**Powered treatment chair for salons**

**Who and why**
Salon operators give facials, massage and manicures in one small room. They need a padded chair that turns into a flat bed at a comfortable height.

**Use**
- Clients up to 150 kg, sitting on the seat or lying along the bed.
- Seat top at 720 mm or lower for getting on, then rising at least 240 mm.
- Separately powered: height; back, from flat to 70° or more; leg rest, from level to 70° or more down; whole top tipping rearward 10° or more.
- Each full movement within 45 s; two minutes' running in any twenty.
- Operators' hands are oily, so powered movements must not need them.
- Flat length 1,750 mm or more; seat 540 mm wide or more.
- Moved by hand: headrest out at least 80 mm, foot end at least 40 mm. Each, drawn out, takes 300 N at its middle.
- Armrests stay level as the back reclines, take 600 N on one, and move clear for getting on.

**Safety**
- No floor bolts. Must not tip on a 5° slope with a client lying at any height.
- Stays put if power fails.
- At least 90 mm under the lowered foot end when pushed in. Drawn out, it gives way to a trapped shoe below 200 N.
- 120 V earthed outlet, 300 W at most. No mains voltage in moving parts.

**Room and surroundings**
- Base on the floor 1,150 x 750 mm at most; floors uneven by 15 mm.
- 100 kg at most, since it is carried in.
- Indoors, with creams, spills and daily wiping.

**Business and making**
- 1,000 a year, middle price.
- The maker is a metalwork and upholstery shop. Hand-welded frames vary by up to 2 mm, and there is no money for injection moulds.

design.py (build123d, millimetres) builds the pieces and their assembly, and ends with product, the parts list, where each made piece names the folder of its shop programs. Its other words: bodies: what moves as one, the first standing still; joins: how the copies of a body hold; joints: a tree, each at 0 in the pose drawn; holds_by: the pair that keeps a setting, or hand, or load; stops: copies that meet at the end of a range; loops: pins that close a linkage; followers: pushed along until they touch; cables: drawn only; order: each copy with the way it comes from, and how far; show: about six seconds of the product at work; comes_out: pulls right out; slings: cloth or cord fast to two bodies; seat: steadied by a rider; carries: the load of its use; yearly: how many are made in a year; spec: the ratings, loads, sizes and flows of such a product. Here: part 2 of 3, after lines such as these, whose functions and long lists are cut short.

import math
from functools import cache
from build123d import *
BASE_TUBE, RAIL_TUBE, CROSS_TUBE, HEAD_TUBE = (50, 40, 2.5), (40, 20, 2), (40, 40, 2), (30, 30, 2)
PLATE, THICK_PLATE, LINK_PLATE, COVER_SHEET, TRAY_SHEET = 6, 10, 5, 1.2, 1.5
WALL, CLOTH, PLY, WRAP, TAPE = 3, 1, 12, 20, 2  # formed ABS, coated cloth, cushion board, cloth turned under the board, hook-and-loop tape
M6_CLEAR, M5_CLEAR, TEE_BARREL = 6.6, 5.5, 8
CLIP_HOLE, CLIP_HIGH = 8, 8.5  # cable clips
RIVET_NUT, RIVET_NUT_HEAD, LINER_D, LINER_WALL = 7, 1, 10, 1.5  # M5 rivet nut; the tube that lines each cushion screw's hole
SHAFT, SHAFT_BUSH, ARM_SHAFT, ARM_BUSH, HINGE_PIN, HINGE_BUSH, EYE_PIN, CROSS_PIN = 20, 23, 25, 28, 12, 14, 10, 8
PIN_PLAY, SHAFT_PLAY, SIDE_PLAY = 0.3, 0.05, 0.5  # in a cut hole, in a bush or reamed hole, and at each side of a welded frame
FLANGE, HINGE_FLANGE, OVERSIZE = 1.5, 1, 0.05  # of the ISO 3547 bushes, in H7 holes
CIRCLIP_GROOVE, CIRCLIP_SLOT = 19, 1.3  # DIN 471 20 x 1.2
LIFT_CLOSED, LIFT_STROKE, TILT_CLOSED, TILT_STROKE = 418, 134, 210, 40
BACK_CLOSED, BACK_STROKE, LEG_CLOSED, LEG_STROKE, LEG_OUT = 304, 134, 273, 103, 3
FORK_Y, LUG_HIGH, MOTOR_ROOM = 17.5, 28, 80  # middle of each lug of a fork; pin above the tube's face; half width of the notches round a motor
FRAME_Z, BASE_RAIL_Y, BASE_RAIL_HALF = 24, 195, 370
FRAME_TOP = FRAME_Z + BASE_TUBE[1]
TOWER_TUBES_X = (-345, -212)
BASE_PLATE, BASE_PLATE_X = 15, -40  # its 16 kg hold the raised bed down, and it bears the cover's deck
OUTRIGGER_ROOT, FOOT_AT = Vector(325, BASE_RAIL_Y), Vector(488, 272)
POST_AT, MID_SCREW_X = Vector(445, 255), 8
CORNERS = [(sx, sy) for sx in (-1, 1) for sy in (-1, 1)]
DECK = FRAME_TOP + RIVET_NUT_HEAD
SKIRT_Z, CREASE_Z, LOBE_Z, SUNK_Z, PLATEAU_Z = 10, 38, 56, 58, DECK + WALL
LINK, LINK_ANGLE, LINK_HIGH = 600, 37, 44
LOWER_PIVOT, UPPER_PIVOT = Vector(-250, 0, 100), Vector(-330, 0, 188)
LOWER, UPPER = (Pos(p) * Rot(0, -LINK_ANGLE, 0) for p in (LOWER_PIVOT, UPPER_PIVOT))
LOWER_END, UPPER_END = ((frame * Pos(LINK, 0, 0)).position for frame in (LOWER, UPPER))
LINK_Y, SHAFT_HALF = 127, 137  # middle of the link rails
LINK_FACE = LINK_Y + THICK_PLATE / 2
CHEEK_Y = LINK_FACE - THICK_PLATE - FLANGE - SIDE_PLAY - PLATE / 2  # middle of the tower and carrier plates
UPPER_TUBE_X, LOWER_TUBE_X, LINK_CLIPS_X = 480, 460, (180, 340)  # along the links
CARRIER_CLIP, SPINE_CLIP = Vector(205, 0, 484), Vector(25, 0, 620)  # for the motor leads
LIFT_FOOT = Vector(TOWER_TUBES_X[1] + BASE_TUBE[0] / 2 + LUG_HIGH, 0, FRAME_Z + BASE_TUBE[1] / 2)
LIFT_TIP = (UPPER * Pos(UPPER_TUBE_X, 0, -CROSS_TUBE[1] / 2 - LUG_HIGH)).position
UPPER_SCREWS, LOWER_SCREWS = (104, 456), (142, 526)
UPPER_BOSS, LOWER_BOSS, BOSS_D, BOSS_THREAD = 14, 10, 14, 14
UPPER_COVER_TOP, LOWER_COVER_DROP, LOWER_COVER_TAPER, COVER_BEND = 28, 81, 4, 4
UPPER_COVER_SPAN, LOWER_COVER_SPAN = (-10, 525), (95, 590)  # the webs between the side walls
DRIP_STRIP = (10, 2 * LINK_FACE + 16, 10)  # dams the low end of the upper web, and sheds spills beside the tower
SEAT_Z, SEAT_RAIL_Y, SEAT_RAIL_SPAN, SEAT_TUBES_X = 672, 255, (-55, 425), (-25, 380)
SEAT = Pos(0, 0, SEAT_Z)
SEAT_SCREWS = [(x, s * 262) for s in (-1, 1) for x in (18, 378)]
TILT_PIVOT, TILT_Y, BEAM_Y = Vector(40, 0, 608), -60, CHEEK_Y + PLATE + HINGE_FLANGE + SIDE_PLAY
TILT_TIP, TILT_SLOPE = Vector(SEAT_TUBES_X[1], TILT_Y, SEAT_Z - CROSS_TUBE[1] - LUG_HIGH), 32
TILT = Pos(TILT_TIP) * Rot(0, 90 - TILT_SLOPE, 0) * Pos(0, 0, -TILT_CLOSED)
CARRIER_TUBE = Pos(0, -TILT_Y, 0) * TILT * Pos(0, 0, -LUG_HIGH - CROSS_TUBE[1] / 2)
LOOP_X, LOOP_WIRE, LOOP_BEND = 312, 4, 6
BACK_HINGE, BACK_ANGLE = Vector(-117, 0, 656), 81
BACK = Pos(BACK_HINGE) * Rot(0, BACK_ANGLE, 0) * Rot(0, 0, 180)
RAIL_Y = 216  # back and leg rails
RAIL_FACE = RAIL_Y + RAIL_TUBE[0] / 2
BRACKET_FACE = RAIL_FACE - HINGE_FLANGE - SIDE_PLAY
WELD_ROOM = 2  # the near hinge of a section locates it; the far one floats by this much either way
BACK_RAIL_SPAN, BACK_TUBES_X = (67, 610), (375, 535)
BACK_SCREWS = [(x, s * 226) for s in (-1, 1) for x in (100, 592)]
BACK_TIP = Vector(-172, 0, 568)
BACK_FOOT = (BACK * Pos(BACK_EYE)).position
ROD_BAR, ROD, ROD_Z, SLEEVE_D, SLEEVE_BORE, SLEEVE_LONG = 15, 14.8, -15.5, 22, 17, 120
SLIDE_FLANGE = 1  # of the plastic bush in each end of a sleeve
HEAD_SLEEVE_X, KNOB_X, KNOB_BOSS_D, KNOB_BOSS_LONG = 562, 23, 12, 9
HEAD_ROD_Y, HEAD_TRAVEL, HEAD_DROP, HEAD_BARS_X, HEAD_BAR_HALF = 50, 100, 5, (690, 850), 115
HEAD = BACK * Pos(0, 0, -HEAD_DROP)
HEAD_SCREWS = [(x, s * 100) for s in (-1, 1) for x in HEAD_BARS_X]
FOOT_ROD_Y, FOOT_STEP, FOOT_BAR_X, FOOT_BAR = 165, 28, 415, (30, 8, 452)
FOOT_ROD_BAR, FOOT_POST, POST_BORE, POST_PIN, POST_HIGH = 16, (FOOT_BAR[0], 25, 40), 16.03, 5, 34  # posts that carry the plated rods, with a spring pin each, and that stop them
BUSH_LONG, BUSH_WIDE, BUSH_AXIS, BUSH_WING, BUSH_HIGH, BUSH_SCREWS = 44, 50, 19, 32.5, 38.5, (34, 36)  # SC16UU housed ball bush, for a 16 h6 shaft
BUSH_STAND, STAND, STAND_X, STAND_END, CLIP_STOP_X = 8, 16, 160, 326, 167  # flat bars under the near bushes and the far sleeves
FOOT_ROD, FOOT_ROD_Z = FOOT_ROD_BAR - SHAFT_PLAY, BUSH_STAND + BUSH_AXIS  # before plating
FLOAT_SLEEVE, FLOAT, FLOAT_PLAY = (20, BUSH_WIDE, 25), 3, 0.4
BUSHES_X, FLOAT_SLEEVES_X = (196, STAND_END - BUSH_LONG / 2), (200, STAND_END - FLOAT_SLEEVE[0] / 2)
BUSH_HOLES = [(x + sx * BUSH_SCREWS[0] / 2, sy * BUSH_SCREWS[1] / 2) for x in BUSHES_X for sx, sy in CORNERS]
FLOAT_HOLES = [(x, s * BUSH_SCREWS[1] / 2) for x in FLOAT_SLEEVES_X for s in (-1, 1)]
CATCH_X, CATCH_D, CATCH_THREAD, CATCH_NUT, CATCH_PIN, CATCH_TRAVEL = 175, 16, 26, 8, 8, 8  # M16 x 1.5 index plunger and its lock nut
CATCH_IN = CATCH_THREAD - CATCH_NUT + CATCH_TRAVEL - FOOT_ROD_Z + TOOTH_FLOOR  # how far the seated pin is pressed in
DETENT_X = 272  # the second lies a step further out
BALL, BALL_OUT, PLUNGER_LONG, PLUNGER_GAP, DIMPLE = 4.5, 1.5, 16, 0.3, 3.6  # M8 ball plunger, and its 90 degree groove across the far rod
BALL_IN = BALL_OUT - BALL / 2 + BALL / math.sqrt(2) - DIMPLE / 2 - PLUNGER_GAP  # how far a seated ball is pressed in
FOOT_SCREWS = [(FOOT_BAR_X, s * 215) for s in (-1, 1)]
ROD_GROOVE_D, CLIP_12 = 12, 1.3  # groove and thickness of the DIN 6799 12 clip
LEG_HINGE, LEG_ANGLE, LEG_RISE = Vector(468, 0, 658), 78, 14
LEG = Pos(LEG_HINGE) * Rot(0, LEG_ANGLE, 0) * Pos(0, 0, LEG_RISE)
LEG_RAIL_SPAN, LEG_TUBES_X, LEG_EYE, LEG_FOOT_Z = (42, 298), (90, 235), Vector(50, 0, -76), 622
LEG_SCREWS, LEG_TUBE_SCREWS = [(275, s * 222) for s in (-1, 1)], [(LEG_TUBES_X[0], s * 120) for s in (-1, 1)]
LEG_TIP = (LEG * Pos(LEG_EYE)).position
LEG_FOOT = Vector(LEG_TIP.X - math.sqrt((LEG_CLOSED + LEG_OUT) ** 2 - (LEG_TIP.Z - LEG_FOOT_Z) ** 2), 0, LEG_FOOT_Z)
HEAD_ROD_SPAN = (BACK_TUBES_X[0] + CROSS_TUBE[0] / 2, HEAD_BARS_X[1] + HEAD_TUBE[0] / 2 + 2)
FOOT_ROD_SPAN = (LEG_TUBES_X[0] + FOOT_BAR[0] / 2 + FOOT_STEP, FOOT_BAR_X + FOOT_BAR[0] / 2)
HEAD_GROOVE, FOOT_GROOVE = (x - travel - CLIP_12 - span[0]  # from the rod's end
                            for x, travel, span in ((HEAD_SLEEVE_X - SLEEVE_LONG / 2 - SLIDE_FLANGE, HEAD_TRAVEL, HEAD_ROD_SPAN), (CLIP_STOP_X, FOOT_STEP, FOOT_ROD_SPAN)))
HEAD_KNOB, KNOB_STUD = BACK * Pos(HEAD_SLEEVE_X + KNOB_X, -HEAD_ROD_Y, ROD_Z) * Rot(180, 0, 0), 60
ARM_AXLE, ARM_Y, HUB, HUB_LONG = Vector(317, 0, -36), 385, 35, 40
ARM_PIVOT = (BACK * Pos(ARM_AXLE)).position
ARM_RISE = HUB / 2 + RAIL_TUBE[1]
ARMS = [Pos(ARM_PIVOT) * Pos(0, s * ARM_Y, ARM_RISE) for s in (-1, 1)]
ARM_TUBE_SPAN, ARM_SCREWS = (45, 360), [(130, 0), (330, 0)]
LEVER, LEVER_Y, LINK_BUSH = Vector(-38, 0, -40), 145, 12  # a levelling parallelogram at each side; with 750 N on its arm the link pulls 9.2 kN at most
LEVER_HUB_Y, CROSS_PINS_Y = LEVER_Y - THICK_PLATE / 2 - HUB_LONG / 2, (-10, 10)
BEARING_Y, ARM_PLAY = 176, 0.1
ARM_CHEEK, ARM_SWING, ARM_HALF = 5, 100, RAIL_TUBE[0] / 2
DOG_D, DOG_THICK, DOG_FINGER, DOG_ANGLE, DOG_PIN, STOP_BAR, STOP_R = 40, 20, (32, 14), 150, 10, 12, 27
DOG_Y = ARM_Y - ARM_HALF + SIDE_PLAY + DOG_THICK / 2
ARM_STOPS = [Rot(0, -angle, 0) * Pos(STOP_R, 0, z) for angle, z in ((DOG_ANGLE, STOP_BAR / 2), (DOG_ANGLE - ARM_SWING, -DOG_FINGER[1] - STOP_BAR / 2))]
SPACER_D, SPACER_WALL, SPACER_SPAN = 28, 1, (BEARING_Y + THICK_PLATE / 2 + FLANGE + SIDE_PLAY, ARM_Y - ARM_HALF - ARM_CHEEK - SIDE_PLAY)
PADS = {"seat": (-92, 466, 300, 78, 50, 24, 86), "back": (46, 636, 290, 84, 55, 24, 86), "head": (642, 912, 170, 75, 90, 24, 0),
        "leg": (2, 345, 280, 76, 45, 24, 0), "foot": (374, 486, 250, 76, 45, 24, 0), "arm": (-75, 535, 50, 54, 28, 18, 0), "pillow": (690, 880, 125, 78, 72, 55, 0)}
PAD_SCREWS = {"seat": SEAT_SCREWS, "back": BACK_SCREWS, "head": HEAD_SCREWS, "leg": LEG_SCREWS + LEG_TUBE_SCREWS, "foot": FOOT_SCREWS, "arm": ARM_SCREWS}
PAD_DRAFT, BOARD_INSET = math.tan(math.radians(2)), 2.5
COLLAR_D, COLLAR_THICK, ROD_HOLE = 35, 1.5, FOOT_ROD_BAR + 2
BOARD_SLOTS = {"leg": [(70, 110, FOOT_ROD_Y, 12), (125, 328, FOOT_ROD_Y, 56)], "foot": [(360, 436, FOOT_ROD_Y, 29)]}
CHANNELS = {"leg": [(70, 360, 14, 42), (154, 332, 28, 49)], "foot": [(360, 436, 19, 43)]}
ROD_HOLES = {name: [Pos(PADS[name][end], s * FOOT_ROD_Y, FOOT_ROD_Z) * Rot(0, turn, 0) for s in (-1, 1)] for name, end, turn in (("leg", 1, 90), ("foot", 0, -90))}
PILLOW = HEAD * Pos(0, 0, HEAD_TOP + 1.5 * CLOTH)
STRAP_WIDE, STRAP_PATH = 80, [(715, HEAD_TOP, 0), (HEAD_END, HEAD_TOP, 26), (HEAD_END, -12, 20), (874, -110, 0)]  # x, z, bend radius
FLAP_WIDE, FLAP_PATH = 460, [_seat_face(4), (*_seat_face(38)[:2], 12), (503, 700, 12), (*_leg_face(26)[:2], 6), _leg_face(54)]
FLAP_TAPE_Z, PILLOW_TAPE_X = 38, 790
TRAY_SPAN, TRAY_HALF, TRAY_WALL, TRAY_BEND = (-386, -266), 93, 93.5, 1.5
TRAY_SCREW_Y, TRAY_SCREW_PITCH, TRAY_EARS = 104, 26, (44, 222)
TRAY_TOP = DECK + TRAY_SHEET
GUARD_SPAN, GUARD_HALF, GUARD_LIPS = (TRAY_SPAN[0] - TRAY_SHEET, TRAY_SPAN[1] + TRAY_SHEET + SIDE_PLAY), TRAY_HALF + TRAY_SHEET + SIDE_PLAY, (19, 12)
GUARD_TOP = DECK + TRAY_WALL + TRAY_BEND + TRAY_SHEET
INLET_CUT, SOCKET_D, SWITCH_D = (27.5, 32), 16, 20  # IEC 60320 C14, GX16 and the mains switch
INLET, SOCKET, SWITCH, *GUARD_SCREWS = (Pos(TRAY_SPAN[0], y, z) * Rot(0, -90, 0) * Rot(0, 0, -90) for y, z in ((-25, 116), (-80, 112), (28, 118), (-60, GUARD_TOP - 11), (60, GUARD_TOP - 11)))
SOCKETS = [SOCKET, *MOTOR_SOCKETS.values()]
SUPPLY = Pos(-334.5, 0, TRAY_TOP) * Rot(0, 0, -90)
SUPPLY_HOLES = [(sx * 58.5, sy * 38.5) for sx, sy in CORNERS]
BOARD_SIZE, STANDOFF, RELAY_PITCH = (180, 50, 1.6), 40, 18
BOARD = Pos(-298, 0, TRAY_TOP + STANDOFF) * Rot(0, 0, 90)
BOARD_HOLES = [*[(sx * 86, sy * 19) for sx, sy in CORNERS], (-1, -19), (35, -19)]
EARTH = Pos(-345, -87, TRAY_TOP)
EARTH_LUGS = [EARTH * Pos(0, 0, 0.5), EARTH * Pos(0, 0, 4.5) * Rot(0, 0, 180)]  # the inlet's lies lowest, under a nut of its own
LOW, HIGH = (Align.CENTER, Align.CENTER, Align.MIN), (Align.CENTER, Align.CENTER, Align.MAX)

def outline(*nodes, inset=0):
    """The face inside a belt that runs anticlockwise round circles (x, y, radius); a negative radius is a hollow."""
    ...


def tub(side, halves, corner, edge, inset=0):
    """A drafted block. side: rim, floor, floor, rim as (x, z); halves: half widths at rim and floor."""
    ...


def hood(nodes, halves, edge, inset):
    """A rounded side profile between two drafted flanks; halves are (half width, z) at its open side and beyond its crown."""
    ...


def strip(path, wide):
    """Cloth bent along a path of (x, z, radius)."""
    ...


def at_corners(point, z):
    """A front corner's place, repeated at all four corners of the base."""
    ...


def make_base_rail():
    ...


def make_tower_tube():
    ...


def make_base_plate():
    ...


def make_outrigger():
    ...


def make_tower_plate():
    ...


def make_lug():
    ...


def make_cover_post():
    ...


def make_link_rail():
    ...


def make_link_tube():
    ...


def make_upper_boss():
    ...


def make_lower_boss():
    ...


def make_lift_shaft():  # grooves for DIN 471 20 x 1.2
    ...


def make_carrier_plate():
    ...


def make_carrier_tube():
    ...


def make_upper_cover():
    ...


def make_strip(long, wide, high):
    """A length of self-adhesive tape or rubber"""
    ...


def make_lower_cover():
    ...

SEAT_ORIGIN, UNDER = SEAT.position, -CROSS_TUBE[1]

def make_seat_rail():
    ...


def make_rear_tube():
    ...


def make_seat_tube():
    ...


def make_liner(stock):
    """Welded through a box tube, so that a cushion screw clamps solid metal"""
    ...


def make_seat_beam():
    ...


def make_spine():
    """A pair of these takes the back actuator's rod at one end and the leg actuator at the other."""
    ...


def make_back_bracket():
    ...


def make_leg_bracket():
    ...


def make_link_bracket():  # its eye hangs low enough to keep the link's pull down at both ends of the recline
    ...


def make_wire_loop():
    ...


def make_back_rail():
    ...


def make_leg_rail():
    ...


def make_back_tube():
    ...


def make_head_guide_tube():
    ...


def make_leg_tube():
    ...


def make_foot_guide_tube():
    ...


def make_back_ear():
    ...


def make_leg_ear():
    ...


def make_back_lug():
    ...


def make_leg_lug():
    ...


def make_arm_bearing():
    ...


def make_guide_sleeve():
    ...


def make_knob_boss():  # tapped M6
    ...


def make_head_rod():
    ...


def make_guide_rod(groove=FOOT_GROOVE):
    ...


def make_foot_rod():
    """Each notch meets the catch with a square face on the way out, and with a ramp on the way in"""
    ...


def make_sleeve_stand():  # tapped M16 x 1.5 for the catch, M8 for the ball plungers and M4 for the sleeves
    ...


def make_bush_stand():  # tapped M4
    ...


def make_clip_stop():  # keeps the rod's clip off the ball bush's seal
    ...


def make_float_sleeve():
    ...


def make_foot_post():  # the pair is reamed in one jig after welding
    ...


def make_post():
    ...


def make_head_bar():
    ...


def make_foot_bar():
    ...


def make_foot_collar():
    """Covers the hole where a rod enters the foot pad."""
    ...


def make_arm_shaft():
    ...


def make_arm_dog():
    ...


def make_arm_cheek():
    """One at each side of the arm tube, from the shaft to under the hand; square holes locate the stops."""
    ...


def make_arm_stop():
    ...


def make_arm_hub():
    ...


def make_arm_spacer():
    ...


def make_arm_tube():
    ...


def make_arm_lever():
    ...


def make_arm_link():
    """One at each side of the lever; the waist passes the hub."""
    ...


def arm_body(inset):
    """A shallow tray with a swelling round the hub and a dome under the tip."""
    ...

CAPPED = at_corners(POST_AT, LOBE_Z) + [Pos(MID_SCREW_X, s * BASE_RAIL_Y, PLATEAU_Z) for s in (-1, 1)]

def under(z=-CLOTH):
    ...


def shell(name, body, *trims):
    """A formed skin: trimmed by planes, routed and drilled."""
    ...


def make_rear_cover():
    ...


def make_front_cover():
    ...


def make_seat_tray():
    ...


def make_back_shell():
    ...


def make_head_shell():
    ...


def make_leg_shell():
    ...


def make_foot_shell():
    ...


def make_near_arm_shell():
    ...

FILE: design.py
def make_far_arm_shell():
    return shell("far arm", arm_body, under())

# ---------------------------------------------------------------- upholstery: board, foam and cover of each cushion
def pillow(inset):
    """A band round the front, with an arched panel sewn into each end."""
    x0, x1, half, high, _, edge, _ = PADS["pillow"]
    with BuildPart() as part:
        for step, radius, wide, blend in ((0, edge, half - 8, 30), (12, edge + 6, half, 16)):
            a, b, top = x0 + step, x1 - step, high - step - radius
            nodes = [(a + 3, -60, 5), (b - 3, -60, 5), (b - radius - 2, top, radius), (a + radius + 2, top, radius)]
            add(hood(nodes, ((wide, inset - CLOTH), (wide - 8, high + 5)), blend, inset))
    return part.part


@cache
def pad(name, inset):
    """The border and the top panel, which meet in a welt; the stitches are left off"""
    if name == "pillow":
        return pillow(inset)
    x0, x1, half, high, corner, edge, nose = PADS[name]
    with BuildPart() as part:
        for step, low, top, radius in ((0, -CLOTH, high - 0.6 * edge, 0.45 * edge), (3, 8, high, edge)):
            a, b = (step + PAD_DRAFT * (z + CLOTH) for z in (low, top))
            add(tub([(x0 + a, low), (x0 + b, top), (x1 - b, top), (x1 - a, low)], (half - a, half - b), corner - step, radius, inset))
        if nose:
            with BuildSketch(Plane.XZ):
                add(outline((x0 - 3 + nose, high + 3 - nose, nose), (x0, -200, 3), (x1 + 9, -200, 3), (x1 + 9, high, 3), inset=inset))
            extrude(amount=400, both=True, mode=Mode.INTERSECT)
    return part.part


def pad_plan(name, inset):
    x0, x1, half, _, corner, _, _ = PADS[name]
    with BuildSketch() as plan, Locations(((x0 + x1) / 2, 0)):
        RectangleRounded(x1 - x0 - 2 * inset, 2 * (half - inset), corner - inset)
    return plan.sketch


def pad_mouth(name):
    """What the cloth leaves bare underneath; the pillow's lies behind its strap."""
    if name == "pillow":
        return outline(*[(x, 0, STRAP_WIDE / 2 - 8) for x in (765, 820)])
    return pad_plan(name, 15 if name in ("arm", "foot") else WRAP)


def make_cover(name):
    with BuildPart() as part:
        add(pad(name, 0))
        add(pad(name, CLOTH), mode=Mode.SUBTRACT)
        extrude(pad_mouth(name), amount=-2 * CLOTH, mode=Mode.SUBTRACT)
        for place in ROD_HOLES.get(name, []):
            with Locations(place):
                Hole(ROD_HOLE / 2, 5)
    return part.part


def make_foam(name):
    with BuildPart() as part:
        add(pad(name, CLOTH))
        if name in PAD_SCREWS:
            split(bisect_by=Plane.XY.offset(PLY))
        for x0, x1, half, high in CHANNELS.get(name, []):
            with Locations(*[(0, s * FOOT_ROD_Y) for s in (-1, 1)]):
                add(tub([(x0 - 2, 0), (x0, high), (x1, high), (x1 + 2, 0)], (half + 2, half), 8, 6), mode=Mode.SUBTRACT)
    return part.part


def make_board(name):
    with BuildPart() as part:
        extrude(pad_plan(name, BOARD_INSET), amount=PLY)
        with Locations(*PAD_SCREWS[name]):
            Hole(TEE_BARREL / 2)
        for x0, x1, y, wide in BOARD_SLOTS.get(name, []):
            with BuildSketch(), Locations(*[((x0 + x1) / 2, s * y) for s in (-1, 1)]):
                RectangleRounded(x1 - x0, wide, 5.5)
            extrude(amount=PLY, mode=Mode.SUBTRACT)
    return part.part


def make_pillow_strap():
    return strip(STRAP_PATH, STRAP_WIDE)


def make_flap():
    return strip(FLAP_PATH, FLAP_WIDE)


# ---------------------------------------------------------------- electrics
TRAY_SCREWS = [(TOWER_TUBES_X[0] + sx * TRAY_SCREW_PITCH / 2, sy * TRAY_SCREW_Y) for sx, sy in CORNERS]
STANDOFFS, SUPPLY_SCREWS = ([tuple((frame * Pos(x, y)).position)[:2] for x, y in holes] for frame, holes in ((BOARD, BOARD_HOLES), (SUPPLY, SUPPLY_HOLES)))
TRAY_HOLES = [*[(p, M5_CLEAR) for p in TRAY_SCREWS], *[(p, 3.4) for p in STANDOFFS + SUPPLY_SCREWS], (tuple(EARTH.position)[:2], 4)]


def pan(span, half, walls):
    """Folded sheet: the web lies on z = 0, and walls of these heights rise at -x, +x, -y and +y."""
    bend, middle = TRAY_BEND + TRAY_SHEET, Pos(sum(span) / 2, 0, 0)
    long, wide = span[1] - span[0] - 2 * bend, 2 * half - 2 * bend * (len(walls) > 2)
    with BuildPart() as part:
        with Locations(middle):
            Box(long, wide, TRAY_SHEET, align=LOW)
        for turn, high, (reach, along) in zip((180, 0, -90, 90), walls, [(long, wide)] * 2 + [(wide, long)] * 2):
            with BuildSketch(Plane(middle * Rot(0, 0, turn) * Pos(reach / 2, 0, bend) * Rot(90, 0, 0))):
                Circle(bend)
                Circle(TRAY_BEND, mode=Mode.SUBTRACT)
                Rectangle(bend, bend, align=(Align.MIN, Align.MAX), mode=Mode.INTERSECT)
                with Locations((TRAY_BEND, 0)):
                    Rectangle(TRAY_SHEET, high - bend, align=Align.MIN)
            extrude(amount=along / 2, both=True)
    return part.part


def make_power_tray():
    with BuildPart() as part:
        with Locations((0, 0, DECK)):
            add(pan(TRAY_SPAN, TRAY_HALF, (TRAY_WALL, TRAY_WALL)))
        with BuildSketch(Plane.XY.offset(DECK)), Locations((TOWER_TUBES_X[0], 0)):
            RectangleRounded(*TRAY_EARS, 5)
        extrude(amount=TRAY_SHEET)
        for place, d in [*[(Pos(*p, TRAY_TOP), d) for p, d in TRAY_HOLES], *[(p, SOCKET_D + 0.2) for p in SOCKETS], (SWITCH, SWITCH_D), *[(p, 5.4) for p in GUARD_SCREWS]]:
            with Locations(place):
                Hole(d / 2, TRAY_SHEET)
        with Locations(INLET):
            Box(*INLET_CUT, TRAY_SHEET, align=HIGH, mode=Mode.SUBTRACT)
    return part.part


GUARD = Pos(0, 0, GUARD_TOP) * Rot(180, 0, 0)


def make_mains_guard():
    """The lid of the box. It has no openings: the motors run 2 minutes in 20, and the sheet carries the supply's heat off."""
    high = GUARD_TOP - TRAY_TOP
    with BuildPart() as part:
        add(pan(GUARD_SPAN, GUARD_HALF, (*GUARD_LIPS, high, high)))
        with Locations(*[GUARD.inverse() * p * Pos(0, 0, TRAY_SHEET) for p in GUARD_SCREWS]):
            Hole(4.5 / 2, TRAY_SHEET)
    return part.part

def make_relay_board():
    with BuildPart() as part:
        Box(*BOARD_SIZE, align=LOW)
        with Locations(*BOARD_HOLES):
            Hole(3.2 / 2)
    return part.part


# ---------------------------------------------------------------- bought parts
def make_actuator(closed, turn):
    """The rear pin is the origin and the rod points to +z; "turn" swings the motor round the tube. Its eyes are solid, for forks."""
    top = closed - 22
    with BuildPart() as part:
        with BuildSketch(Plane.XY.offset(18)), Locations(Rot(0, 0, turn) * Pos(-23, 0)):
            SlotCenterToCenter(46, 52)
        extrude(amount=45)  # gearbox
        fillet(part.edges().group_by(Axis.Z)[0] + part.edges().group_by(Axis.Z)[-1], 2.5)
        with Locations(Rot(0, 0, turn) * Pos(-46, 0, 63)):
            Cylinder(23, 92, align=LOW)  # motor
        Box(28, 28, 20, align=LOW)
        Cylinder(14, 28, rotation=(90, 0, 0))
        Cylinder(10.2 / 2, 30, rotation=(90, 0, 0), mode=Mode.SUBTRACT)
        with Locations((0, 0, top)):
            Cylinder(19, top - 63, align=HIGH)
            Cylinder(20.5, 14, align=HIGH)  # wiper cap
            Hole(25.3 / 2, top - 63)
    return part.part


def make_actuator_rod(closed):
    """Its pin is the origin."""
    with BuildPart() as part:
        with Locations((0, 0, 12.5)):
            Cylinder(12.5, closed + 12.5 - 63, align=HIGH)
        chamfer(part.edges().group_by(Axis.Z)[-1], 2)
        Cylinder(10.2 / 2, 30, rotation=(90, 0, 0), mode=Mode.SUBTRACT)
    return part.part


def make_bush(bore, outside, flange, thick, long):
    with BuildPart() as part:
        Cylinder(outside / 2, long, align=HIGH)
        Cylinder(flange / 2, thick, align=LOW)
        Hole(bore / 2)
    return part.part


def make_pin(d, long, grip, groove, clip):
    with BuildPart() as part:
        Cylinder(d / 2 + 4, 3, align=LOW)
        Cylinder((d - SHAFT_PLAY) / 2, long, align=HIGH)
        with Locations((0, 0, -grip)):
            Cylinder(d, clip + 0.05, align=HIGH, mode=Mode.SUBTRACT)
            Cylinder(groove / 2, clip + 0.05, align=HIGH)
    return part.part

def make_rivet_nut():  # without its knurl and the collar that setting folds out
    with BuildPart() as part:
        add(make_bush(5, RIVET_NUT, 10, RIVET_NUT_HEAD, 12))
        with Locations((0, 0, RIVET_NUT_HEAD)):
            Hole(5.6 / 2, 7.5)
    return part.part


def make_plunger():
    """Its nose is at z = 0."""
    with BuildPart() as part:
        Cylinder(8 / 2, PLUNGER_LONG, align=HIGH)
        chamfer(part.edges().filter_by(GeomType.CIRCLE), 0.6)
        Hole(BALL / 2 + 0.05, 10)
        with Locations((0, 0, -PLUNGER_LONG)):
            Box(8, 1.2, 1.5, align=LOW, mode=Mode.SUBTRACT)
    return part.part


def make_plunger_ball():
    with BuildPart() as part, Locations((0, 0, BALL_OUT - BALL / 2)):
        Sphere(BALL / 2)
    return part.part


def make_catch():
    """The index plunger's body; its hexagon stands on z = 0."""
    with BuildPart() as part:
        Cylinder(CATCH_D / 2, CATCH_THREAD, align=HIGH)
        chamfer(part.edges().group_by(Axis.Z)[0], 0.9)
        add(make_ring(CATCH_PIN, 19, 8, 6))
        Hole(CATCH_PIN / 2 + 0.03)
    return part.part


def make_catch_pin():
    """With its knob, and right out."""
    with BuildPart() as part:
        with BuildSketch(Plane.XZ):
            tip, r = -CATCH_THREAD - CATCH_TRAVEL, CATCH_PIN / 2
            Polygon((0, tip), (r - 0.6, tip), (r, tip + 0.6), (r, 8.3), (9.6, 8.3), (9.6, 18), (15.5, 25), (15.5, 31), (8, 37.3), (0, 37.3), align=None)
        revolve(axis=Axis.Z)
        fillet(part.edges().filter_by(GeomType.CIRCLE).filter_by_position(Axis.Z, 18, 38), 4)
    return part.part


def make_ball_bush():
    """Its seat is z = 0, and the shaft runs along y. It is screwed on from above, through its tapped holes."""
    with BuildPart() as part:
        with BuildSketch(Plane.XZ):
            Polygon((0, 0), (BUSH_WIDE / 2, 0), (BUSH_WIDE / 2, BUSH_WING), (12.6, BUSH_WING), (9.8, BUSH_HIGH), (0, BUSH_HIGH), align=None)
            mirror(about=Plane.YZ)
        extrude(amount=BUSH_LONG / 2, both=True)
        with Locations(*[Pos(0, s * BUSH_LONG / 2, BUSH_AXIS) * Rot(-s * 90, 0, 0) for s in (-1, 1)]):
            CounterBoreHole(FOOT_ROD_BAR / 2 + 0.02, 28 / 2, 3.5)
            Hole(23.2 / 2, 4.34)  # down to the seal
        with GridLocations(*BUSH_SCREWS[::-1], 2, 2):
            Hole(4.3 / 2)
            Cylinder(5 / 2, 12, align=LOW, mode=Mode.SUBTRACT)
    return part.part


def make_standoff():
    with BuildPart() as part:
        Cylinder(0.59 * 5.5, STANDOFF, align=LOW)
        chamfer(part.edges().filter_by(GeomType.CIRCLE), 0.08 * 5.5)
        with BuildSketch():
            RegularPolygon(5.5 / 2, 6, major_radius=False, rotation=30)
        extrude(amount=STANDOFF, mode=Mode.INTERSECT)
        with Locations((0, 0, 0), (0, 0, STANDOFF - 8)):
            Cylinder(3 / 2, 8, align=LOW, mode=Mode.SUBTRACT)
    return part.part


def make_cable_clip(thick):
    """A tie for three leads along x; its arrowhead snaps behind a plate of this thickness."""
    with BuildPart() as part:
        Cylinder(CLIP_HOLE / 2 - 0.2, thick + 0.3, align=HIGH)
        with Locations((0, 0, -thick - 0.3)):
            Cone(CLIP_HOLE / 2 - 1.5, CLIP_HOLE / 2 + 0.7, 4, align=HIGH)
        Cylinder(7, 2.5, align=LOW)
        with BuildSketch(Plane.YZ), Locations((0, CLIP_HIGH)):
            Circle(7)
            Circle(5.5, mode=Mode.SUBTRACT)
        extrude(amount=2.4, both=True)
    return part.part


def make_clip(groove, outside, thick, gap):
    with BuildPart() as part:
        Cylinder(outside / 2, thick, align=LOW)
        Hole(groove / 2)
        Box(outside, gap, 3 * thick, align=(Align.MIN, Align.CENTER, Align.CENTER), mode=Mode.SUBTRACT)
    return part.part


def make_ring(bore, outside, high, sides=0):
    """Washer, collar or hexagon nut."""
    with BuildPart() as part:
        with BuildSketch():
            RegularPolygon(outside / 2, sides, major_radius=False) if sides else Circle(outside / 2)
            Circle(bore / 2, mode=Mode.SUBTRACT)
        extrude(amount=high)
    return part.part


def make_screw(d, long, head, high, key=0):
    with BuildPart() as part:
        Cylinder(head / 2, high, align=LOW)
        fillet(part.edges().group_by(Axis.Z)[-1], 0.8 * high)
        Cylinder(d / 2, long, align=HIGH)
        if key:
            with BuildSketch(Plane.XY.offset(high)):
                RegularPolygon(key / 2, 6, major_radius=False)
            extrude(amount=-0.6 * high, mode=Mode.SUBTRACT)
    return part.part


def make_earth_lug():
    with BuildPart() as part:
        add(make_ring(4.3, 8, 0.8))
        with Locations((-3, 0, 0)):
            Box(11, 3.5, 0.8, align=(Align.MAX, Align.CENTER, Align.MIN))
        with Locations((-11, 0, 0)):
            Box(6, 3.5, 3, align=LOW)
    return part.part


def make_earth_stud():
    with BuildPart() as part:
        Cylinder(4 / 2, 12, align=LOW)
    return part.part


def make_levelling_foot():
    with BuildPart() as part:
        Cylinder(5, 30, align=LOW)
        add(make_ring(10, 17, -9, 6))
        Cylinder(5, 9, align=HIGH)
        with Locations((0, 0, -9)):
            Cylinder(15, 5, align=HIGH)
    return part.part


def make_star_knob():
    with BuildPart() as part:
        with BuildSketch(Plane.XY.offset(10)):
            Circle(16)
            with PolarLocations(19, 7):
                Circle(5, mode=Mode.SUBTRACT)
        extrude(amount=10)
        Cylinder(6, 10, align=LOW)
        Cylinder(3, KNOB_STUD, align=HIGH)
    return part.part


SUPPLY_SCREW_AT = {name: (71, -41 + 9.5 * k, 17) for k, name in enumerate(("L", "N", "PE", "-", "-2", "+", "+2"))}


def make_power_supply():
    with BuildPart() as part:
        Box(159, 97, 1.5, align=LOW)
        with Locations((-8.5, 0, 0)):
            Box(142, 97, 30, align=LOW)
        with Locations((70, -12.5, 0)):
            Box(15, 68, 15, align=LOW)
        with Locations(*SUPPLY_SCREW_AT.values()):
            Cylinder(3.3, 2, align=HIGH)
        with Locations(*SUPPLY_HOLES):
            Cylinder(1.5, 3, align=LOW, mode=Mode.SUBTRACT)
    return part.part


INLET_TABS = {"L": (-7, 3, -30), "N": (7, 3, -30), "PE": (0, 7, -30)}


def make_inlet():
    with BuildPart() as part:
        Box(31, 36, 3, align=LOW)
        Box(INLET_CUT[0] - 0.4, INLET_CUT[1] - 0.4, 24, align=HIGH)
        with Locations((0, 5, 3)):
            Box(24.6, 16.6, 16.5, align=HIGH, mode=Mode.SUBTRACT)
        with Locations(*[(x, y, -24) for x, y, _ in INLET_TABS.values()]):
            Box(0.8, 6.3, 8, align=HIGH)
        with BuildSketch(Plane.XZ):  # snaps
            Polygon((-14.4, -TRAY_SHEET - 0.1), (-13.3, -8), (13.3, -8), (14.4, -TRAY_SHEET - 0.1), align=None)
            split(bisect_by=Plane.YZ.offset(12.5))
            mirror(about=Plane.YZ)
        extrude(amount=4, both=True)
    return part.part


SWITCH_TABS = [(0, s * 3.5, -20) for s in (-1, 1)]


def make_switch():  # the rocker is drawn in one with its body
    with BuildPart() as part:
        Cylinder(23 / 2, 2, align=LOW)
        Cylinder(SWITCH_D / 2 - 0.15, 14, align=HIGH)
        with Locations(Rot(10, 0, 0)):
            Cylinder(8, 4, align=LOW)
        with Locations(*[(x, y, -14) for x, y, _ in SWITCH_TABS]):
            Box(4.8, 0.8, 8, align=HIGH)
        with BuildSketch(Plane.XZ):  # snaps
            Polygon((-10.6, -TRAY_SHEET - 0.1), (-9.4, -13), (9.4, -13), (10.6, -TRAY_SHEET - 0.1), align=None)
        extrude(amount=2.5, both=True)
    return part.part


def make_socket():
    """Its flange lies behind the panel at z = 0."""
    with BuildPart() as part:
        Cylinder(SOCKET_D / 2, 11.5, align=LOW)
        Cylinder(9.5, 2.5, align=HIGH)
        Cylinder(6.5, 12, align=HIGH)
        with Locations((0, 0, 11.5)):
            Hole(6.5, 9)
    return part.part


def make_plug(nose, grip):
    """A moulded cable plug with a ribbed strain relief; the nose is round or (wide, high)."""
    with BuildPart() as part:
        Box(*nose, 16, align=HIGH) if isinstance(nose, tuple) else Cylinder(nose / 2, 8.5, align=HIGH)
        Cylinder(grip / 2, 38, align=LOW)
        with Locations((0, 0, 38)):
            Cylinder(4.5, 28, align=LOW)
        with Locations(*[(0, 0, 41 + 5 * k) for k in range(5)]):
            Cylinder(7.5, 3, align=LOW)
    return part.part


def make_wall_plug():
    with BuildPart() as part:
        Box(36, 24, 20)
        fillet(part.edges(), 4)
        with Locations((25, -6.35, 3), (25, 6.35, 3)):
            Box(18, 1.5, 6.3)
        with Locations((27, 0, -5)):
            Cylinder(2.4, 22, rotation=(0, 90, 0))
    return part.part


def make_foot_control():
    with BuildPart() as part:
        Box(250, 120, 22, align=LOW)
        fillet(part.edges().filter_by(Axis.Z), 18)
        with Locations((0, 0, 22)), GridLocations(58, 54, 4, 2):
            Cylinder(20, 5, align=LOW)
    return part.part


# ---------------------------------------------------------------- places
def across(point, y, side=1):
    """On a pivot's axis at y, with z pointing to that side."""
    return Pos(point.X, y, point.Z) * Rot(-90 * side, 0, 0)


def aim(start, end):
    return Pos(start) * Rot(0, math.degrees(math.atan2(end.X - start.X, end.Z - start.Z)), 0)


def rod_end(name):
    foot, tip = DRIVES[name]
    return Pos(tip - foot) * aim(foot, tip)


def pair(frame, y, x=0):
    return [frame * Pos(x, s * y, 0) for s in (-1, 1)]


def rails(frame, y):
    """A rail with its holes off the middle, and the same turned over for the other side."""
    return [frame * Pos(0, -y, -RAIL_TUBE[1]) * Rot(180, 0, 0), frame * Pos(0, y, 0)]


def cross(frame, x, z=0):
    return frame * Pos(x, 0, z) * Rot(0, 0, 90)


SIDES, WORLD = (-1, 1), Pos()
PIVOTS = [LOWER_PIVOT, LOWER_END, UPPER_PIVOT, UPPER_END]
HINGES = [*[(TILT_PIVOT, s * (BEAM_Y - PLATE / 2), s) for s in SIDES], *[(p, s * RAIL_FACE, s) for p in (LEG_HINGE, BACK_HINGE) for s in SIDES]]  # pivot, inner face of the bushed plate, side
LINK_ENDS = [(p + LEVER, s) for p in (BACK_HINGE, ARM_PIVOT) for s in SIDES]
BRACKET_FACES = [(-BRACKET_FACE, -1), (BRACKET_FACE - WELD_ROOM, 1)]
DRIVES = {"lift": (LIFT_FOOT, LIFT_TIP), "back": (BACK_FOOT, BACK_TIP), "leg": (LEG_FOOT, LEG_TIP), "tilt": (TILT.position, TILT_TIP)}
EYES = [p for ends in DRIVES.values() for p in ends]
HINGE_GRIP, LONG_GRIP = (PLATE + bracket + HINGE_FLANGE + 2 * SIDE_PLAY for bracket in (PLATE, THICK_PLATE))
EYE_GRIP, LINK_GRIP = 2 * FORK_Y + PLATE + SIDE_PLAY, LINK_BUSH + 2 * LINK_PLATE + SIDE_PLAY
LINK_OFFSET = (LINK_BUSH + LINK_PLATE + SIDE_PLAY / 2) / 2  # of each arm link from the middle of its lever
HINGE_PINS = [across(p, y + s * PLATE, s) for p, y, s in HINGES] + [across(p, s * (LEVER_Y + LINK_OFFSET + LINK_PLATE / 2), s) for p, s in LINK_ENDS]
EYE_PINS = [across(p, p.Y + s * (FORK_Y + PLATE / 2), s) for p, s in zip(EYES, [1] * 7 + [-1])]
RIVET_NUTS = [*[(MID_SCREW_X, s * BASE_RAIL_Y) for s in SIDES], *TRAY_SCREWS]
CLIPS = [*[LOWER * across(Vector(x, 0, 0), THICK_PLATE / 2 - LINK_Y) for x in LINK_CLIPS_X],
         across(CARRIER_CLIP, PLATE / 2 - CHEEK_Y) * Rot(0, 0, -105), across(SPINE_CLIP, -FORK_Y - PLATE / 2, -1) * Rot(0, 0, 180)]
LINK_BOSSES = [[frame * across(Vector(x, 0, 0), s * LINK_FACE, s) for s in SIDES for x in screws] for frame, screws in ((LOWER, LOWER_SCREWS), (UPPER, UPPER_SCREWS))]
CUSHIONS = [("seat", SEAT), ("back", BACK), ("head", HEAD), ("leg", LEG), ("foot", LEG), ("arm", ARMS[0]), ("arm", ARMS[1])]
HEAD_RODS, HEAD_SLEEVES = ([BACK * Pos(x, s * HEAD_ROD_Y, ROD_Z) * Rot(0, 90, 0) for s in SIDES] for x in (HEAD_ROD_SPAN[0], HEAD_SLEEVE_X))
NEAR_GUIDE, FAR_GUIDE = pair(LEG, FOOT_ROD_Y)
FOOT_RODS = [side * Pos(FOOT_ROD_SPAN[0], 0, FOOT_ROD_Z) * Rot(0, 90, 0) for side in (NEAR_GUIDE, FAR_GUIDE)]
PLUNGERS = [FAR_GUIDE * Pos(DETENT_X + k * FOOT_STEP, 0, FOOT_ROD_Z - FOOT_ROD / 2 - PLUNGER_GAP) for k in (0, 1)]
CATCH = FAR_GUIDE * Pos(CATCH_X, 0, -CATCH_NUT) * Rot(180, 0, 0)
FLOAT_WASHERS = [FAR_GUIDE * Pos(*p, STAND + FLOAT_SLEEVE[2]) for p in FLOAT_HOLES]
HUBS, DOGS = pair(Pos(ARM_PIVOT), LEVER_HUB_Y), pair(Pos(ARM_PIVOT), DOG_Y)
PLUGS = [p * Pos(0, 0, 11.5 - TRAY_SHEET) for p in SOCKETS]


def bolts(frame, screws, floor):
    return [frame * Pos(x, y, floor - WALL) * Rot(180, 0, 0) for x, y in screws]


RAIL_SCREWS = [(SEAT, SEAT_SCREWS), (BACK, BACK_SCREWS), (LEG, LEG_SCREWS), (ARMS[0], ARM_SCREWS), (ARMS[1], ARM_SCREWS)]
BOLTS = {35: [p for frame, screws in RAIL_SCREWS for p in bolts(frame, screws, -RAIL_TUBE[1])],
         45: bolts(HEAD, HEAD_SCREWS, -HEAD_TUBE[1]), 55: bolts(LEG, LEG_TUBE_SCREWS, UNDER), 25: bolts(LEG, FOOT_SCREWS, -FOOT_BAR[1])}  # by length


def each(places, part):
    return [place * part for place in places]


if __name__ == "__main__":
    lug, link_tube, link_rail = make_lug(), make_link_tube(), make_link_rail()
    reach = math.degrees(math.atan2((FOOT_AT - OUTRIGGER_ROOT).Y, (FOOT_AT - OUTRIGGER_ROOT).X))
    assembly = Compound(children=[
        *each(pair(Pos(0, 0, FRAME_TOP), BASE_RAIL_Y), make_base_rail()),  # Base rail
        *each([cross(WORLD, x, FRAME_TOP) for x in TOWER_TUBES_X], make_tower_tube()),  # Tower tube
        Pos(0, 0, SUNK_Z - WALL - SIDE_PLAY - BASE_PLATE / 2) * Rot(90, 0, 0) * make_base_plate(),  # Base plate
        *each([p * Rot(0, 0, sy * (90 - sx * (90 - reach))) * Rot(90, 0, 0) for p, (sx, sy) in zip(at_corners(OUTRIGGER_ROOT, FRAME_Z - THICK_PLATE / 2), CORNERS)], make_outrigger()),  # Outrigger
        *each(at_corners(POST_AT, FRAME_Z), make_cover_post()),  # Cover post
        *each(pair(WORLD, CHEEK_Y), make_tower_plate()),  # Tower plate
        *each(at_corners(FOOT_AT, FRAME_Z - THICK_PLATE), make_levelling_foot()),  # Levelling foot
        *each([Pos(*p, FRAME_TOP) for p in RIVET_NUTS], make_rivet_nut()),  # Rivet nut
        *each([p for place in (Pos(LIFT_FOOT) * Rot(0, 90, 0), Pos(LIFT_TIP) * Rot(0, 180 - LINK_ANGLE, 0), TILT, Pos(TILT_TIP) * Rot(0, 180, 0)) for p in pair(place * Pos(0, 0, -LUG_HIGH), FORK_Y)], lug),  # Lug
        *each(pair(LOWER, LINK_Y) + pair(UPPER, LINK_Y), link_rail),  # Link rail
        *each([cross(LOWER, LOWER_TUBE_X, CROSS_TUBE[1] / 2), cross(UPPER, UPPER_TUBE_X, CROSS_TUBE[1] / 2)], link_tube),  # Link tube
        *each(LINK_BOSSES[0], make_lower_boss()),  # Lower boss
        *each(LINK_BOSSES[1], make_upper_boss()),  # Upper boss
        *each([across(p, s * (LINK_FACE - THICK_PLATE), -s) for p in PIVOTS for s in SIDES], make_bush(SHAFT, SHAFT_BUSH + OVERSIZE, 30, FLANGE, THICK_PLATE)),  # Lift bush

        *each([across(p, 0) for p in PIVOTS], make_lift_shaft()),  # Lift shaft
        *each([across(p, s * (LINK_FACE + SIDE_PLAY + 0.05), s) for p in PIVOTS for s in SIDES], make_clip(CIRCLIP_GROOVE, 25, 1.2, 3.6)),  # Circlip
        *each(pair(WORLD, CHEEK_Y), make_carrier_plate()),  # Carrier plate
        cross(CARRIER_TUBE, 0, CROSS_TUBE[1] / 2) * make_carrier_tube(),  # Carrier tube
        UPPER * Pos(0, 0, UPPER_COVER_TOP) * Rot(180, 0, 0) * make_upper_cover(),  # Upper cover
        UPPER * Pos(UPPER_COVER_SPAN[0] + DRIP_STRIP[0] / 2, 0, UPPER_COVER_TOP) * make_strip(*DRIP_STRIP),  # Drip strip
        LOWER * Rot(0, -LOWER_COVER_TAPER, 0) * Pos(0, 0, -LOWER_COVER_DROP) * make_lower_cover(),  # Lower cover
        WORLD * make_rear_cover(),  # Rear cover
        WORLD * make_front_cover(),  # Front cover

        *each(CAPPED[:4] + [p * Pos(0, 0, long + COVER_SHEET) for places, long in zip(LINK_BOSSES, (LOWER_BOSS, UPPER_BOSS)) for p in places], make_screw(5, 10, 16, 5)),  # Capped screw
        *each(CAPPED[4:], make_screw(5, 16, 16, 5)),  # Rail screw
        *each(rails(SEAT, SEAT_RAIL_Y), make_seat_rail()),  # Seat rail
        cross(SEAT, SEAT_TUBES_X[0]) * make_rear_tube(),  # Rear tube
        cross(SEAT, SEAT_TUBES_X[1]) * make_seat_tube(),  # Seat tube
        *each(pair(SEAT, BEAM_Y), make_seat_beam()),  # Seat beam
        *each(pair(SEAT, FORK_Y), make_spine()),  # Spine
        *each([SEAT * Pos(0, y - s * THICK_PLATE / 2, 0) for y, s in BRACKET_FACES], make_back_bracket()),  # Back bracket
        *each([SEAT * Pos(0, y - s * PLATE / 2, 0) for y, s in BRACKET_FACES], make_leg_bracket()),  # Leg bracket
        *each(pair(SEAT, LEVER_Y), make_link_bracket()),  # Link bracket
        SEAT * Pos(LOOP_X, -SEAT_RAIL_Y - RAIL_TUBE[0] / 2, -3.2) * make_wire_loop(),  # Wire loop
        SEAT * make_seat_tray(),  # Seat tray
        *each(rails(BACK, RAIL_Y), make_back_rail()),  # Back rail
        cross(BACK, BACK_TUBES_X[0]) * make_back_tube(),  # Back tube
        cross(BACK, BACK_TUBES_X[1]) * make_head_guide_tube(),  # Head guide tube
        *each(pair(BACK, RAIL_FACE + PLATE / 2), make_back_ear()),  # Back ear
        *each(pair(BACK, FORK_Y), make_back_lug()),  # Back lug
        *each(pair(BACK, -BEARING_Y), make_arm_bearing()),  # Arm bearing
        BACK * make_back_shell(),  # Back shell
        *each(rails(LEG, RAIL_Y), make_leg_rail()),  # Leg rail
        cross(LEG, LEG_TUBES_X[0]) * make_leg_tube(),  # Leg tube
        cross(LEG, LEG_TUBES_X[1]) * make_foot_guide_tube(),  # Foot guide tube
        *each(pair(LEG, RAIL_FACE + PLATE / 2), make_leg_ear()),  # Leg ear
        *each(pair(LEG, FORK_Y), make_leg_lug()),  # Leg lug
        LEG * make_leg_shell(),  # Leg shell
        *each(HEAD_SLEEVES, make_guide_sleeve()),  # Guide sleeve
        *each([p * Rot(turn, 0, 0) * Pos(0, 0, SLEEVE_LONG / 2) for p in HEAD_SLEEVES for turn in (180, 0)], make_bush(ROD_BAR, SLEEVE_BORE + OVERSIZE, 23, SLIDE_FLANGE, 16)),  # Slide bush
        HEAD_KNOB * Pos(0, 0, SLEEVE_BORE / 2) * make_knob_boss(),  # Knob boss
        HEAD_KNOB * Pos(0, 0, ROD / 2 + KNOB_STUD) * make_star_knob(),  # Star knob
        NEAR_GUIDE * make_bush_stand(),  # Bush stand
        cross(NEAR_GUIDE, CLIP_STOP_X + PLATE / 2) * make_clip_stop(),  # Clip stop
        *each([cross(NEAR_GUIDE, x, BUSH_STAND) for x in BUSHES_X], make_ball_bush()),  # Ball bush
        FAR_GUIDE * make_sleeve_stand(),  # Sleeve stand
        *each([FAR_GUIDE * Pos(x, 0, STAND) for x in FLOAT_SLEEVES_X], make_float_sleeve()),  # Float sleeve
        *each(FLOAT_WASHERS, make_ring(4.3, 9, 0.8)),  # Guide washer
        *each([NEAR_GUIDE * Pos(*p, BUSH_STAND + BUSH_WING) for p in BUSH_HOLES] + [p * Pos(0, 0, 0.8) for p in FLOAT_WASHERS], make_screw(4, 40, 7.6, 2.2, 2.5)),  # Guide screw
        CATCH * make_catch(),  # Catch
        CATCH * Pos(0, 0, CATCH_IN) * make_catch_pin(),  # Catch pin
        CATCH * Pos(0, 0, -CATCH_NUT) * make_ring(CATCH_D, 24, CATCH_NUT, 6),  # Catch nut
        *each(pair(LEG, FOOT_ROD_Y, LEG_TUBES_X[0]), make_post()),  # Stop post
        *each(pair(LEG, FOOT_ROD_Y, FOOT_BAR_X), make_foot_post()),  # Foot post
        *each([p * Pos(0, 12, FOOT_ROD_Z) * Rot(90, 0, 0) for p in pair(LEG, FOOT_ROD_Y, FOOT_BAR_X)], make_clip(POST_PIN - 2, POST_PIN, 24, 0.6)),  # Post pin
        *each(PLUNGERS, make_plunger()),  # Plunger
        *each([p * Pos(0, 0, -BALL_IN) for p in PLUNGERS], make_plunger_ball()),  # Plunger ball
        *each(HEAD_RODS, make_head_rod()),  # Head rod
        FOOT_RODS[0] * make_guide_rod(),  # Guide rod
        FOOT_RODS[1] * make_foot_rod(),  # Foot rod
        *each([p * Pos(0, 0, HEAD_GROOVE) for p in HEAD_RODS] + [FOOT_RODS[0] * Pos(0, 0, FOOT_GROOVE) * Rot(0, 0, 180)], make_clip(ROD_GROOVE_D, 23, CLIP_12, 10.5)),  # Rod clip
        *each([cross(HEAD, x) for x in HEAD_BARS_X], make_head_bar()),  # Head bar
        LEG * Pos(FOOT_BAR_X, 0, 0) * make_foot_bar(),  # Foot bar
        *each([LEG * Pos(PAD_DRAFT * (FOOT_ROD_Z - COLLAR_D / 2), 0, 0) * p for p in ROD_HOLES["foot"]], make_foot_collar()),  # Foot collar
        HEAD * make_head_shell(),  # Head shell
        LEG * make_foot_shell(),  # Foot shell
        across(ARM_PIVOT, 0) * make_arm_shaft(),  # Arm shaft
        *each([across(ARM_PIVOT, s * (BEARING_Y + THICK_PLATE / 2), s) for s in SIDES], make_bush(ARM_SHAFT, ARM_BUSH + OVERSIZE, 35, FLANGE, THICK_PLATE)),  # Arm bush
        *each([across(ARM_PIVOT, s * SPACER_SPAN[0], s) for s in SIDES], make_arm_spacer()),  # Arm spacer
        *each(HUBS, make_arm_hub()),  # Arm hub
        *each([p * Pos(-HUB / 2, y, 0) * Rot(0, 90, 0) for p in HUBS for y in CROSS_PINS_Y], make_clip(CROSS_PIN - 3, CROSS_PIN, HUB, 1)),  # Spring pin
        *each(DOGS, make_arm_dog()),  # Arm dog
        *each([p * Pos(0, 0, -DOG_D / 2) for p in DOGS], make_clip(DOG_PIN - 4, DOG_PIN, DOG_D, 1)),  # Dog pin
        *each(ARMS, make_arm_tube()),  # Arm tube
        *each([p for arm in ARMS for p in pair(arm, ARM_HALF + ARM_CHEEK / 2)], make_arm_cheek()),  # Arm cheek
        *each([arm * Pos(0, 0, -ARM_RISE) * p for arm in ARMS for p in ARM_STOPS], make_arm_stop()),  # Arm stop
        *each(pair(Pos(ARM_PIVOT), LEVER_Y), make_arm_lever()),  # Arm lever
        *each([p * aim(BACK_HINGE + LEVER, ARM_PIVOT + LEVER) for side in pair(WORLD, LEVER_Y) for p in pair(side, LINK_OFFSET)], make_arm_link()),  # Arm link
        ARMS[0] * make_near_arm_shell(),  # Near arm shell
        ARMS[1] * make_far_arm_shell(),  # Far arm shell
        *each([frame * Pos(*p) for frame, screws in RAIL_SCREWS for p in screws], make_liner(RAIL_TUBE)),  # Rail liner
        *each([HEAD * Pos(*p) for p in HEAD_SCREWS], make_liner(HEAD_TUBE)),  # Head liner
        *each([LEG * Pos(*p) for p in LEG_TUBE_SCREWS], make_liner(CROSS_TUBE)),  # Leg liner
        *each([across(p, y, -s) for p, y, s in HINGES], make_bush(HINGE_PIN, HINGE_BUSH + OVERSIZE, 20, HINGE_FLANGE, PLATE)),  # Hinge bush
        *each([across(p, s * (LEVER_Y + THICK_PLATE / 2), s) for p, s in LINK_ENDS], make_bush(HINGE_PIN, HINGE_BUSH + OVERSIZE, 20, HINGE_FLANGE, LINK_BUSH - HINGE_FLANGE)),  # Link bush
        *each(HINGE_PINS[:3], make_pin(HINGE_PIN, 18, HINGE_GRIP, 9, 1.1)),  # Hinge pin
        *each(HINGE_PINS[3:5], make_pin(HINGE_PIN, 22, LONG_GRIP, 9, 1.1)),  # Long pin
        *each(HINGE_PINS[5:], make_pin(HINGE_PIN, 26, LINK_GRIP, 9, 1.1)),  # Link pin
        *each([p * Pos(0, 0, -grip - 1.1) for p, grip in zip(HINGE_PINS, [HINGE_GRIP] * 3 + [LONG_GRIP] * 2 + [LINK_GRIP] * 5)], make_clip(9, 18.5, 1.1, 7.6)),  # Hinge clip
        aim(*DRIVES["lift"]) * make_actuator(LIFT_CLOSED, -90),  # Lift actuator
        rod_end("lift") * make_actuator_rod(LIFT_CLOSED),  # Lift actuator rod
        aim(*DRIVES["back"]) * make_actuator(BACK_CLOSED, 90),  # Back actuator
        rod_end("back") * make_actuator_rod(BACK_CLOSED),  # Back actuator rod
        aim(*DRIVES["leg"]) * make_actuator(LEG_CLOSED, -90),  # Leg actuator
        rod_end("leg") * make_actuator_rod(LEG_CLOSED),  # Leg actuator rod
        TILT * make_actuator(TILT_CLOSED, 0),  # Tilt actuator
        rod_end("tilt") * make_actuator_rod(TILT_CLOSED),  # Tilt actuator rod
        *each(EYE_PINS, make_pin(EYE_PIN, 45, EYE_GRIP, 8, 1)),  # Eye pin
        *each([p * Pos(0, 0, -EYE_GRIP - 1) for p in EYE_PINS], make_clip(8, 16, 1, 6.5)),  # Eye clip
        SEAT * make_board("seat"),  # Seat board
        SEAT * make_foam("seat"),  # Seat foam
        SEAT * make_cover("seat"),  # Seat cover
        BACK * make_board("back"),  # Back board
        BACK * make_foam("back"),  # Back foam
        BACK * make_cover("back"),  # Back cover
        HEAD * make_board("head"),  # Head board
        HEAD * make_foam("head"),  # Head foam
        HEAD * make_cover("head"),  # Head cover
        LEG * make_board("leg"),  # Leg board
        LEG * make_foam("leg"),  # Leg foam
        LEG * make_cover("leg"),  # Leg cover
        LEG * make_board("foot"),  # Foot board
        LEG * make_foam("foot"),  # Foot foam
        LEG * make_cover("foot"),  # Foot cover
        *each(ARMS, make_board("arm")),  # Arm board
        *each(ARMS, make_foam("arm")),  # Arm foam
        *each(ARMS, make_cover("arm")),  # Arm cover
        PILLOW * make_foam("pillow"),  # Pillow foam
        PILLOW * make_cover("pillow"),  # Pillow cover
        HEAD * make_pillow_strap(),  # Pillow strap
        HEAD * Pos(PILLOW_TAPE_X, 0, PADS["head"][3]) * make_strip(140, 50, TAPE),  # Pillow tape
        WORLD * make_flap(),  # Flap

        LEG * Pos(PADS["leg"][0] + PAD_DRAFT * (FLAP_TAPE_Z + CLOTH), 0, FLAP_TAPE_Z) * Rot(0, math.degrees(math.atan(PAD_DRAFT)) - 90, 0) * make_strip(25, FLAP_WIDE - 20, TAPE),  # Flap tape
        *each([frame * Pos(x, y, PLY) for name, frame in CUSHIONS for x, y in PAD_SCREWS[name]], make_bush(6, TEE_BARREL, 19, 1.3, 7.7)),  # Tee nut
        *each([p for places in BOLTS.values() for p in places], make_ring(6.4, 12, 1.6)),  # Washer
        *each([p * Pos(0, 0, 1.6) for p in BOLTS[35]], make_screw(6, 35, 10.5, 3.3, 4)),  # Cushion screw
        *each([p * Pos(0, 0, 1.6) for p in BOLTS[45]], make_screw(6, 45, 10.5, 3.3, 4)),  # Head screw
        *each([p * Pos(0, 0, 1.6) for p in BOLTS[55]], make_screw(6, 55, 10.5, 3.3, 4)),  # Leg screw
        *each([p * Pos(0, 0, 1.6) for p in BOLTS[25]], make_screw(6, 25, 10.5, 3.3, 4)),  # Foot screw
        WORLD * make_power_tray(),  # Power tray
        *each([Pos(*p, TRAY_TOP) for p in TRAY_SCREWS], make_screw(5, 16, 9.5, 2.75, 3)),  # Tray screw

        GUARD * make_mains_guard(),  # Mains guard
        *each([p * Pos(0, 0, -TRAY_SHEET) * Rot(180, 0, 0) for p in GUARD_SCREWS], make_bush(4, 5.4, 7.9, 2, 0.9)),  # Clinch nut
        *each([p * Pos(0, 0, TRAY_SHEET) for p in GUARD_SCREWS], make_screw(4, 6, 7.6, 2.2, 2.5)),  # Guard screw
        *each(CLIPS[:2], make_cable_clip(THICK_PLATE)),  # Link clip
        *each(CLIPS[2:], make_cable_clip(PLATE)),  # Cable clip
        EARTH * Pos(0, 0, -TRAY_SHEET) * make_earth_stud(),  # Earth stud
        EARTH * make_ring(4.3, 8, 0.5),  # Lock washer
        *each(EARTH_LUGS, make_earth_lug()),  # Earth lug
        *each([p * Pos(0, 0, 0.8) for p in EARTH_LUGS], make_ring(4, 7, 3.2, 6)),  # Earth nut
        SUPPLY * make_power_supply(),  # Power supply
        *each([Pos(*p, DECK - 0.5) for p in SUPPLY_SCREWS], make_ring(3.2, 7, 0.5)),  # Supply washer
        *each([Pos(*p, DECK - 0.5) * Rot(180, 0, 0) for p in SUPPLY_SCREWS], make_screw(3, 4, 5.6, 2.4)),  # Supply screw
        *each([Pos(*p, TRAY_TOP) for p in STANDOFFS], make_standoff()),  # Standoff
        BOARD * make_relay_board(),  # Relay board
        *each([BOARD * Pos(*p, BOARD_SIZE[2]) for p in BOARD_HOLES] + [Pos(*p, DECK) * Rot(180, 0, 0) for p in STANDOFFS], make_screw(3, 6, 5.6, 2.4)),  # Board screw
        INLET * make_inlet(),  # Mains inlet
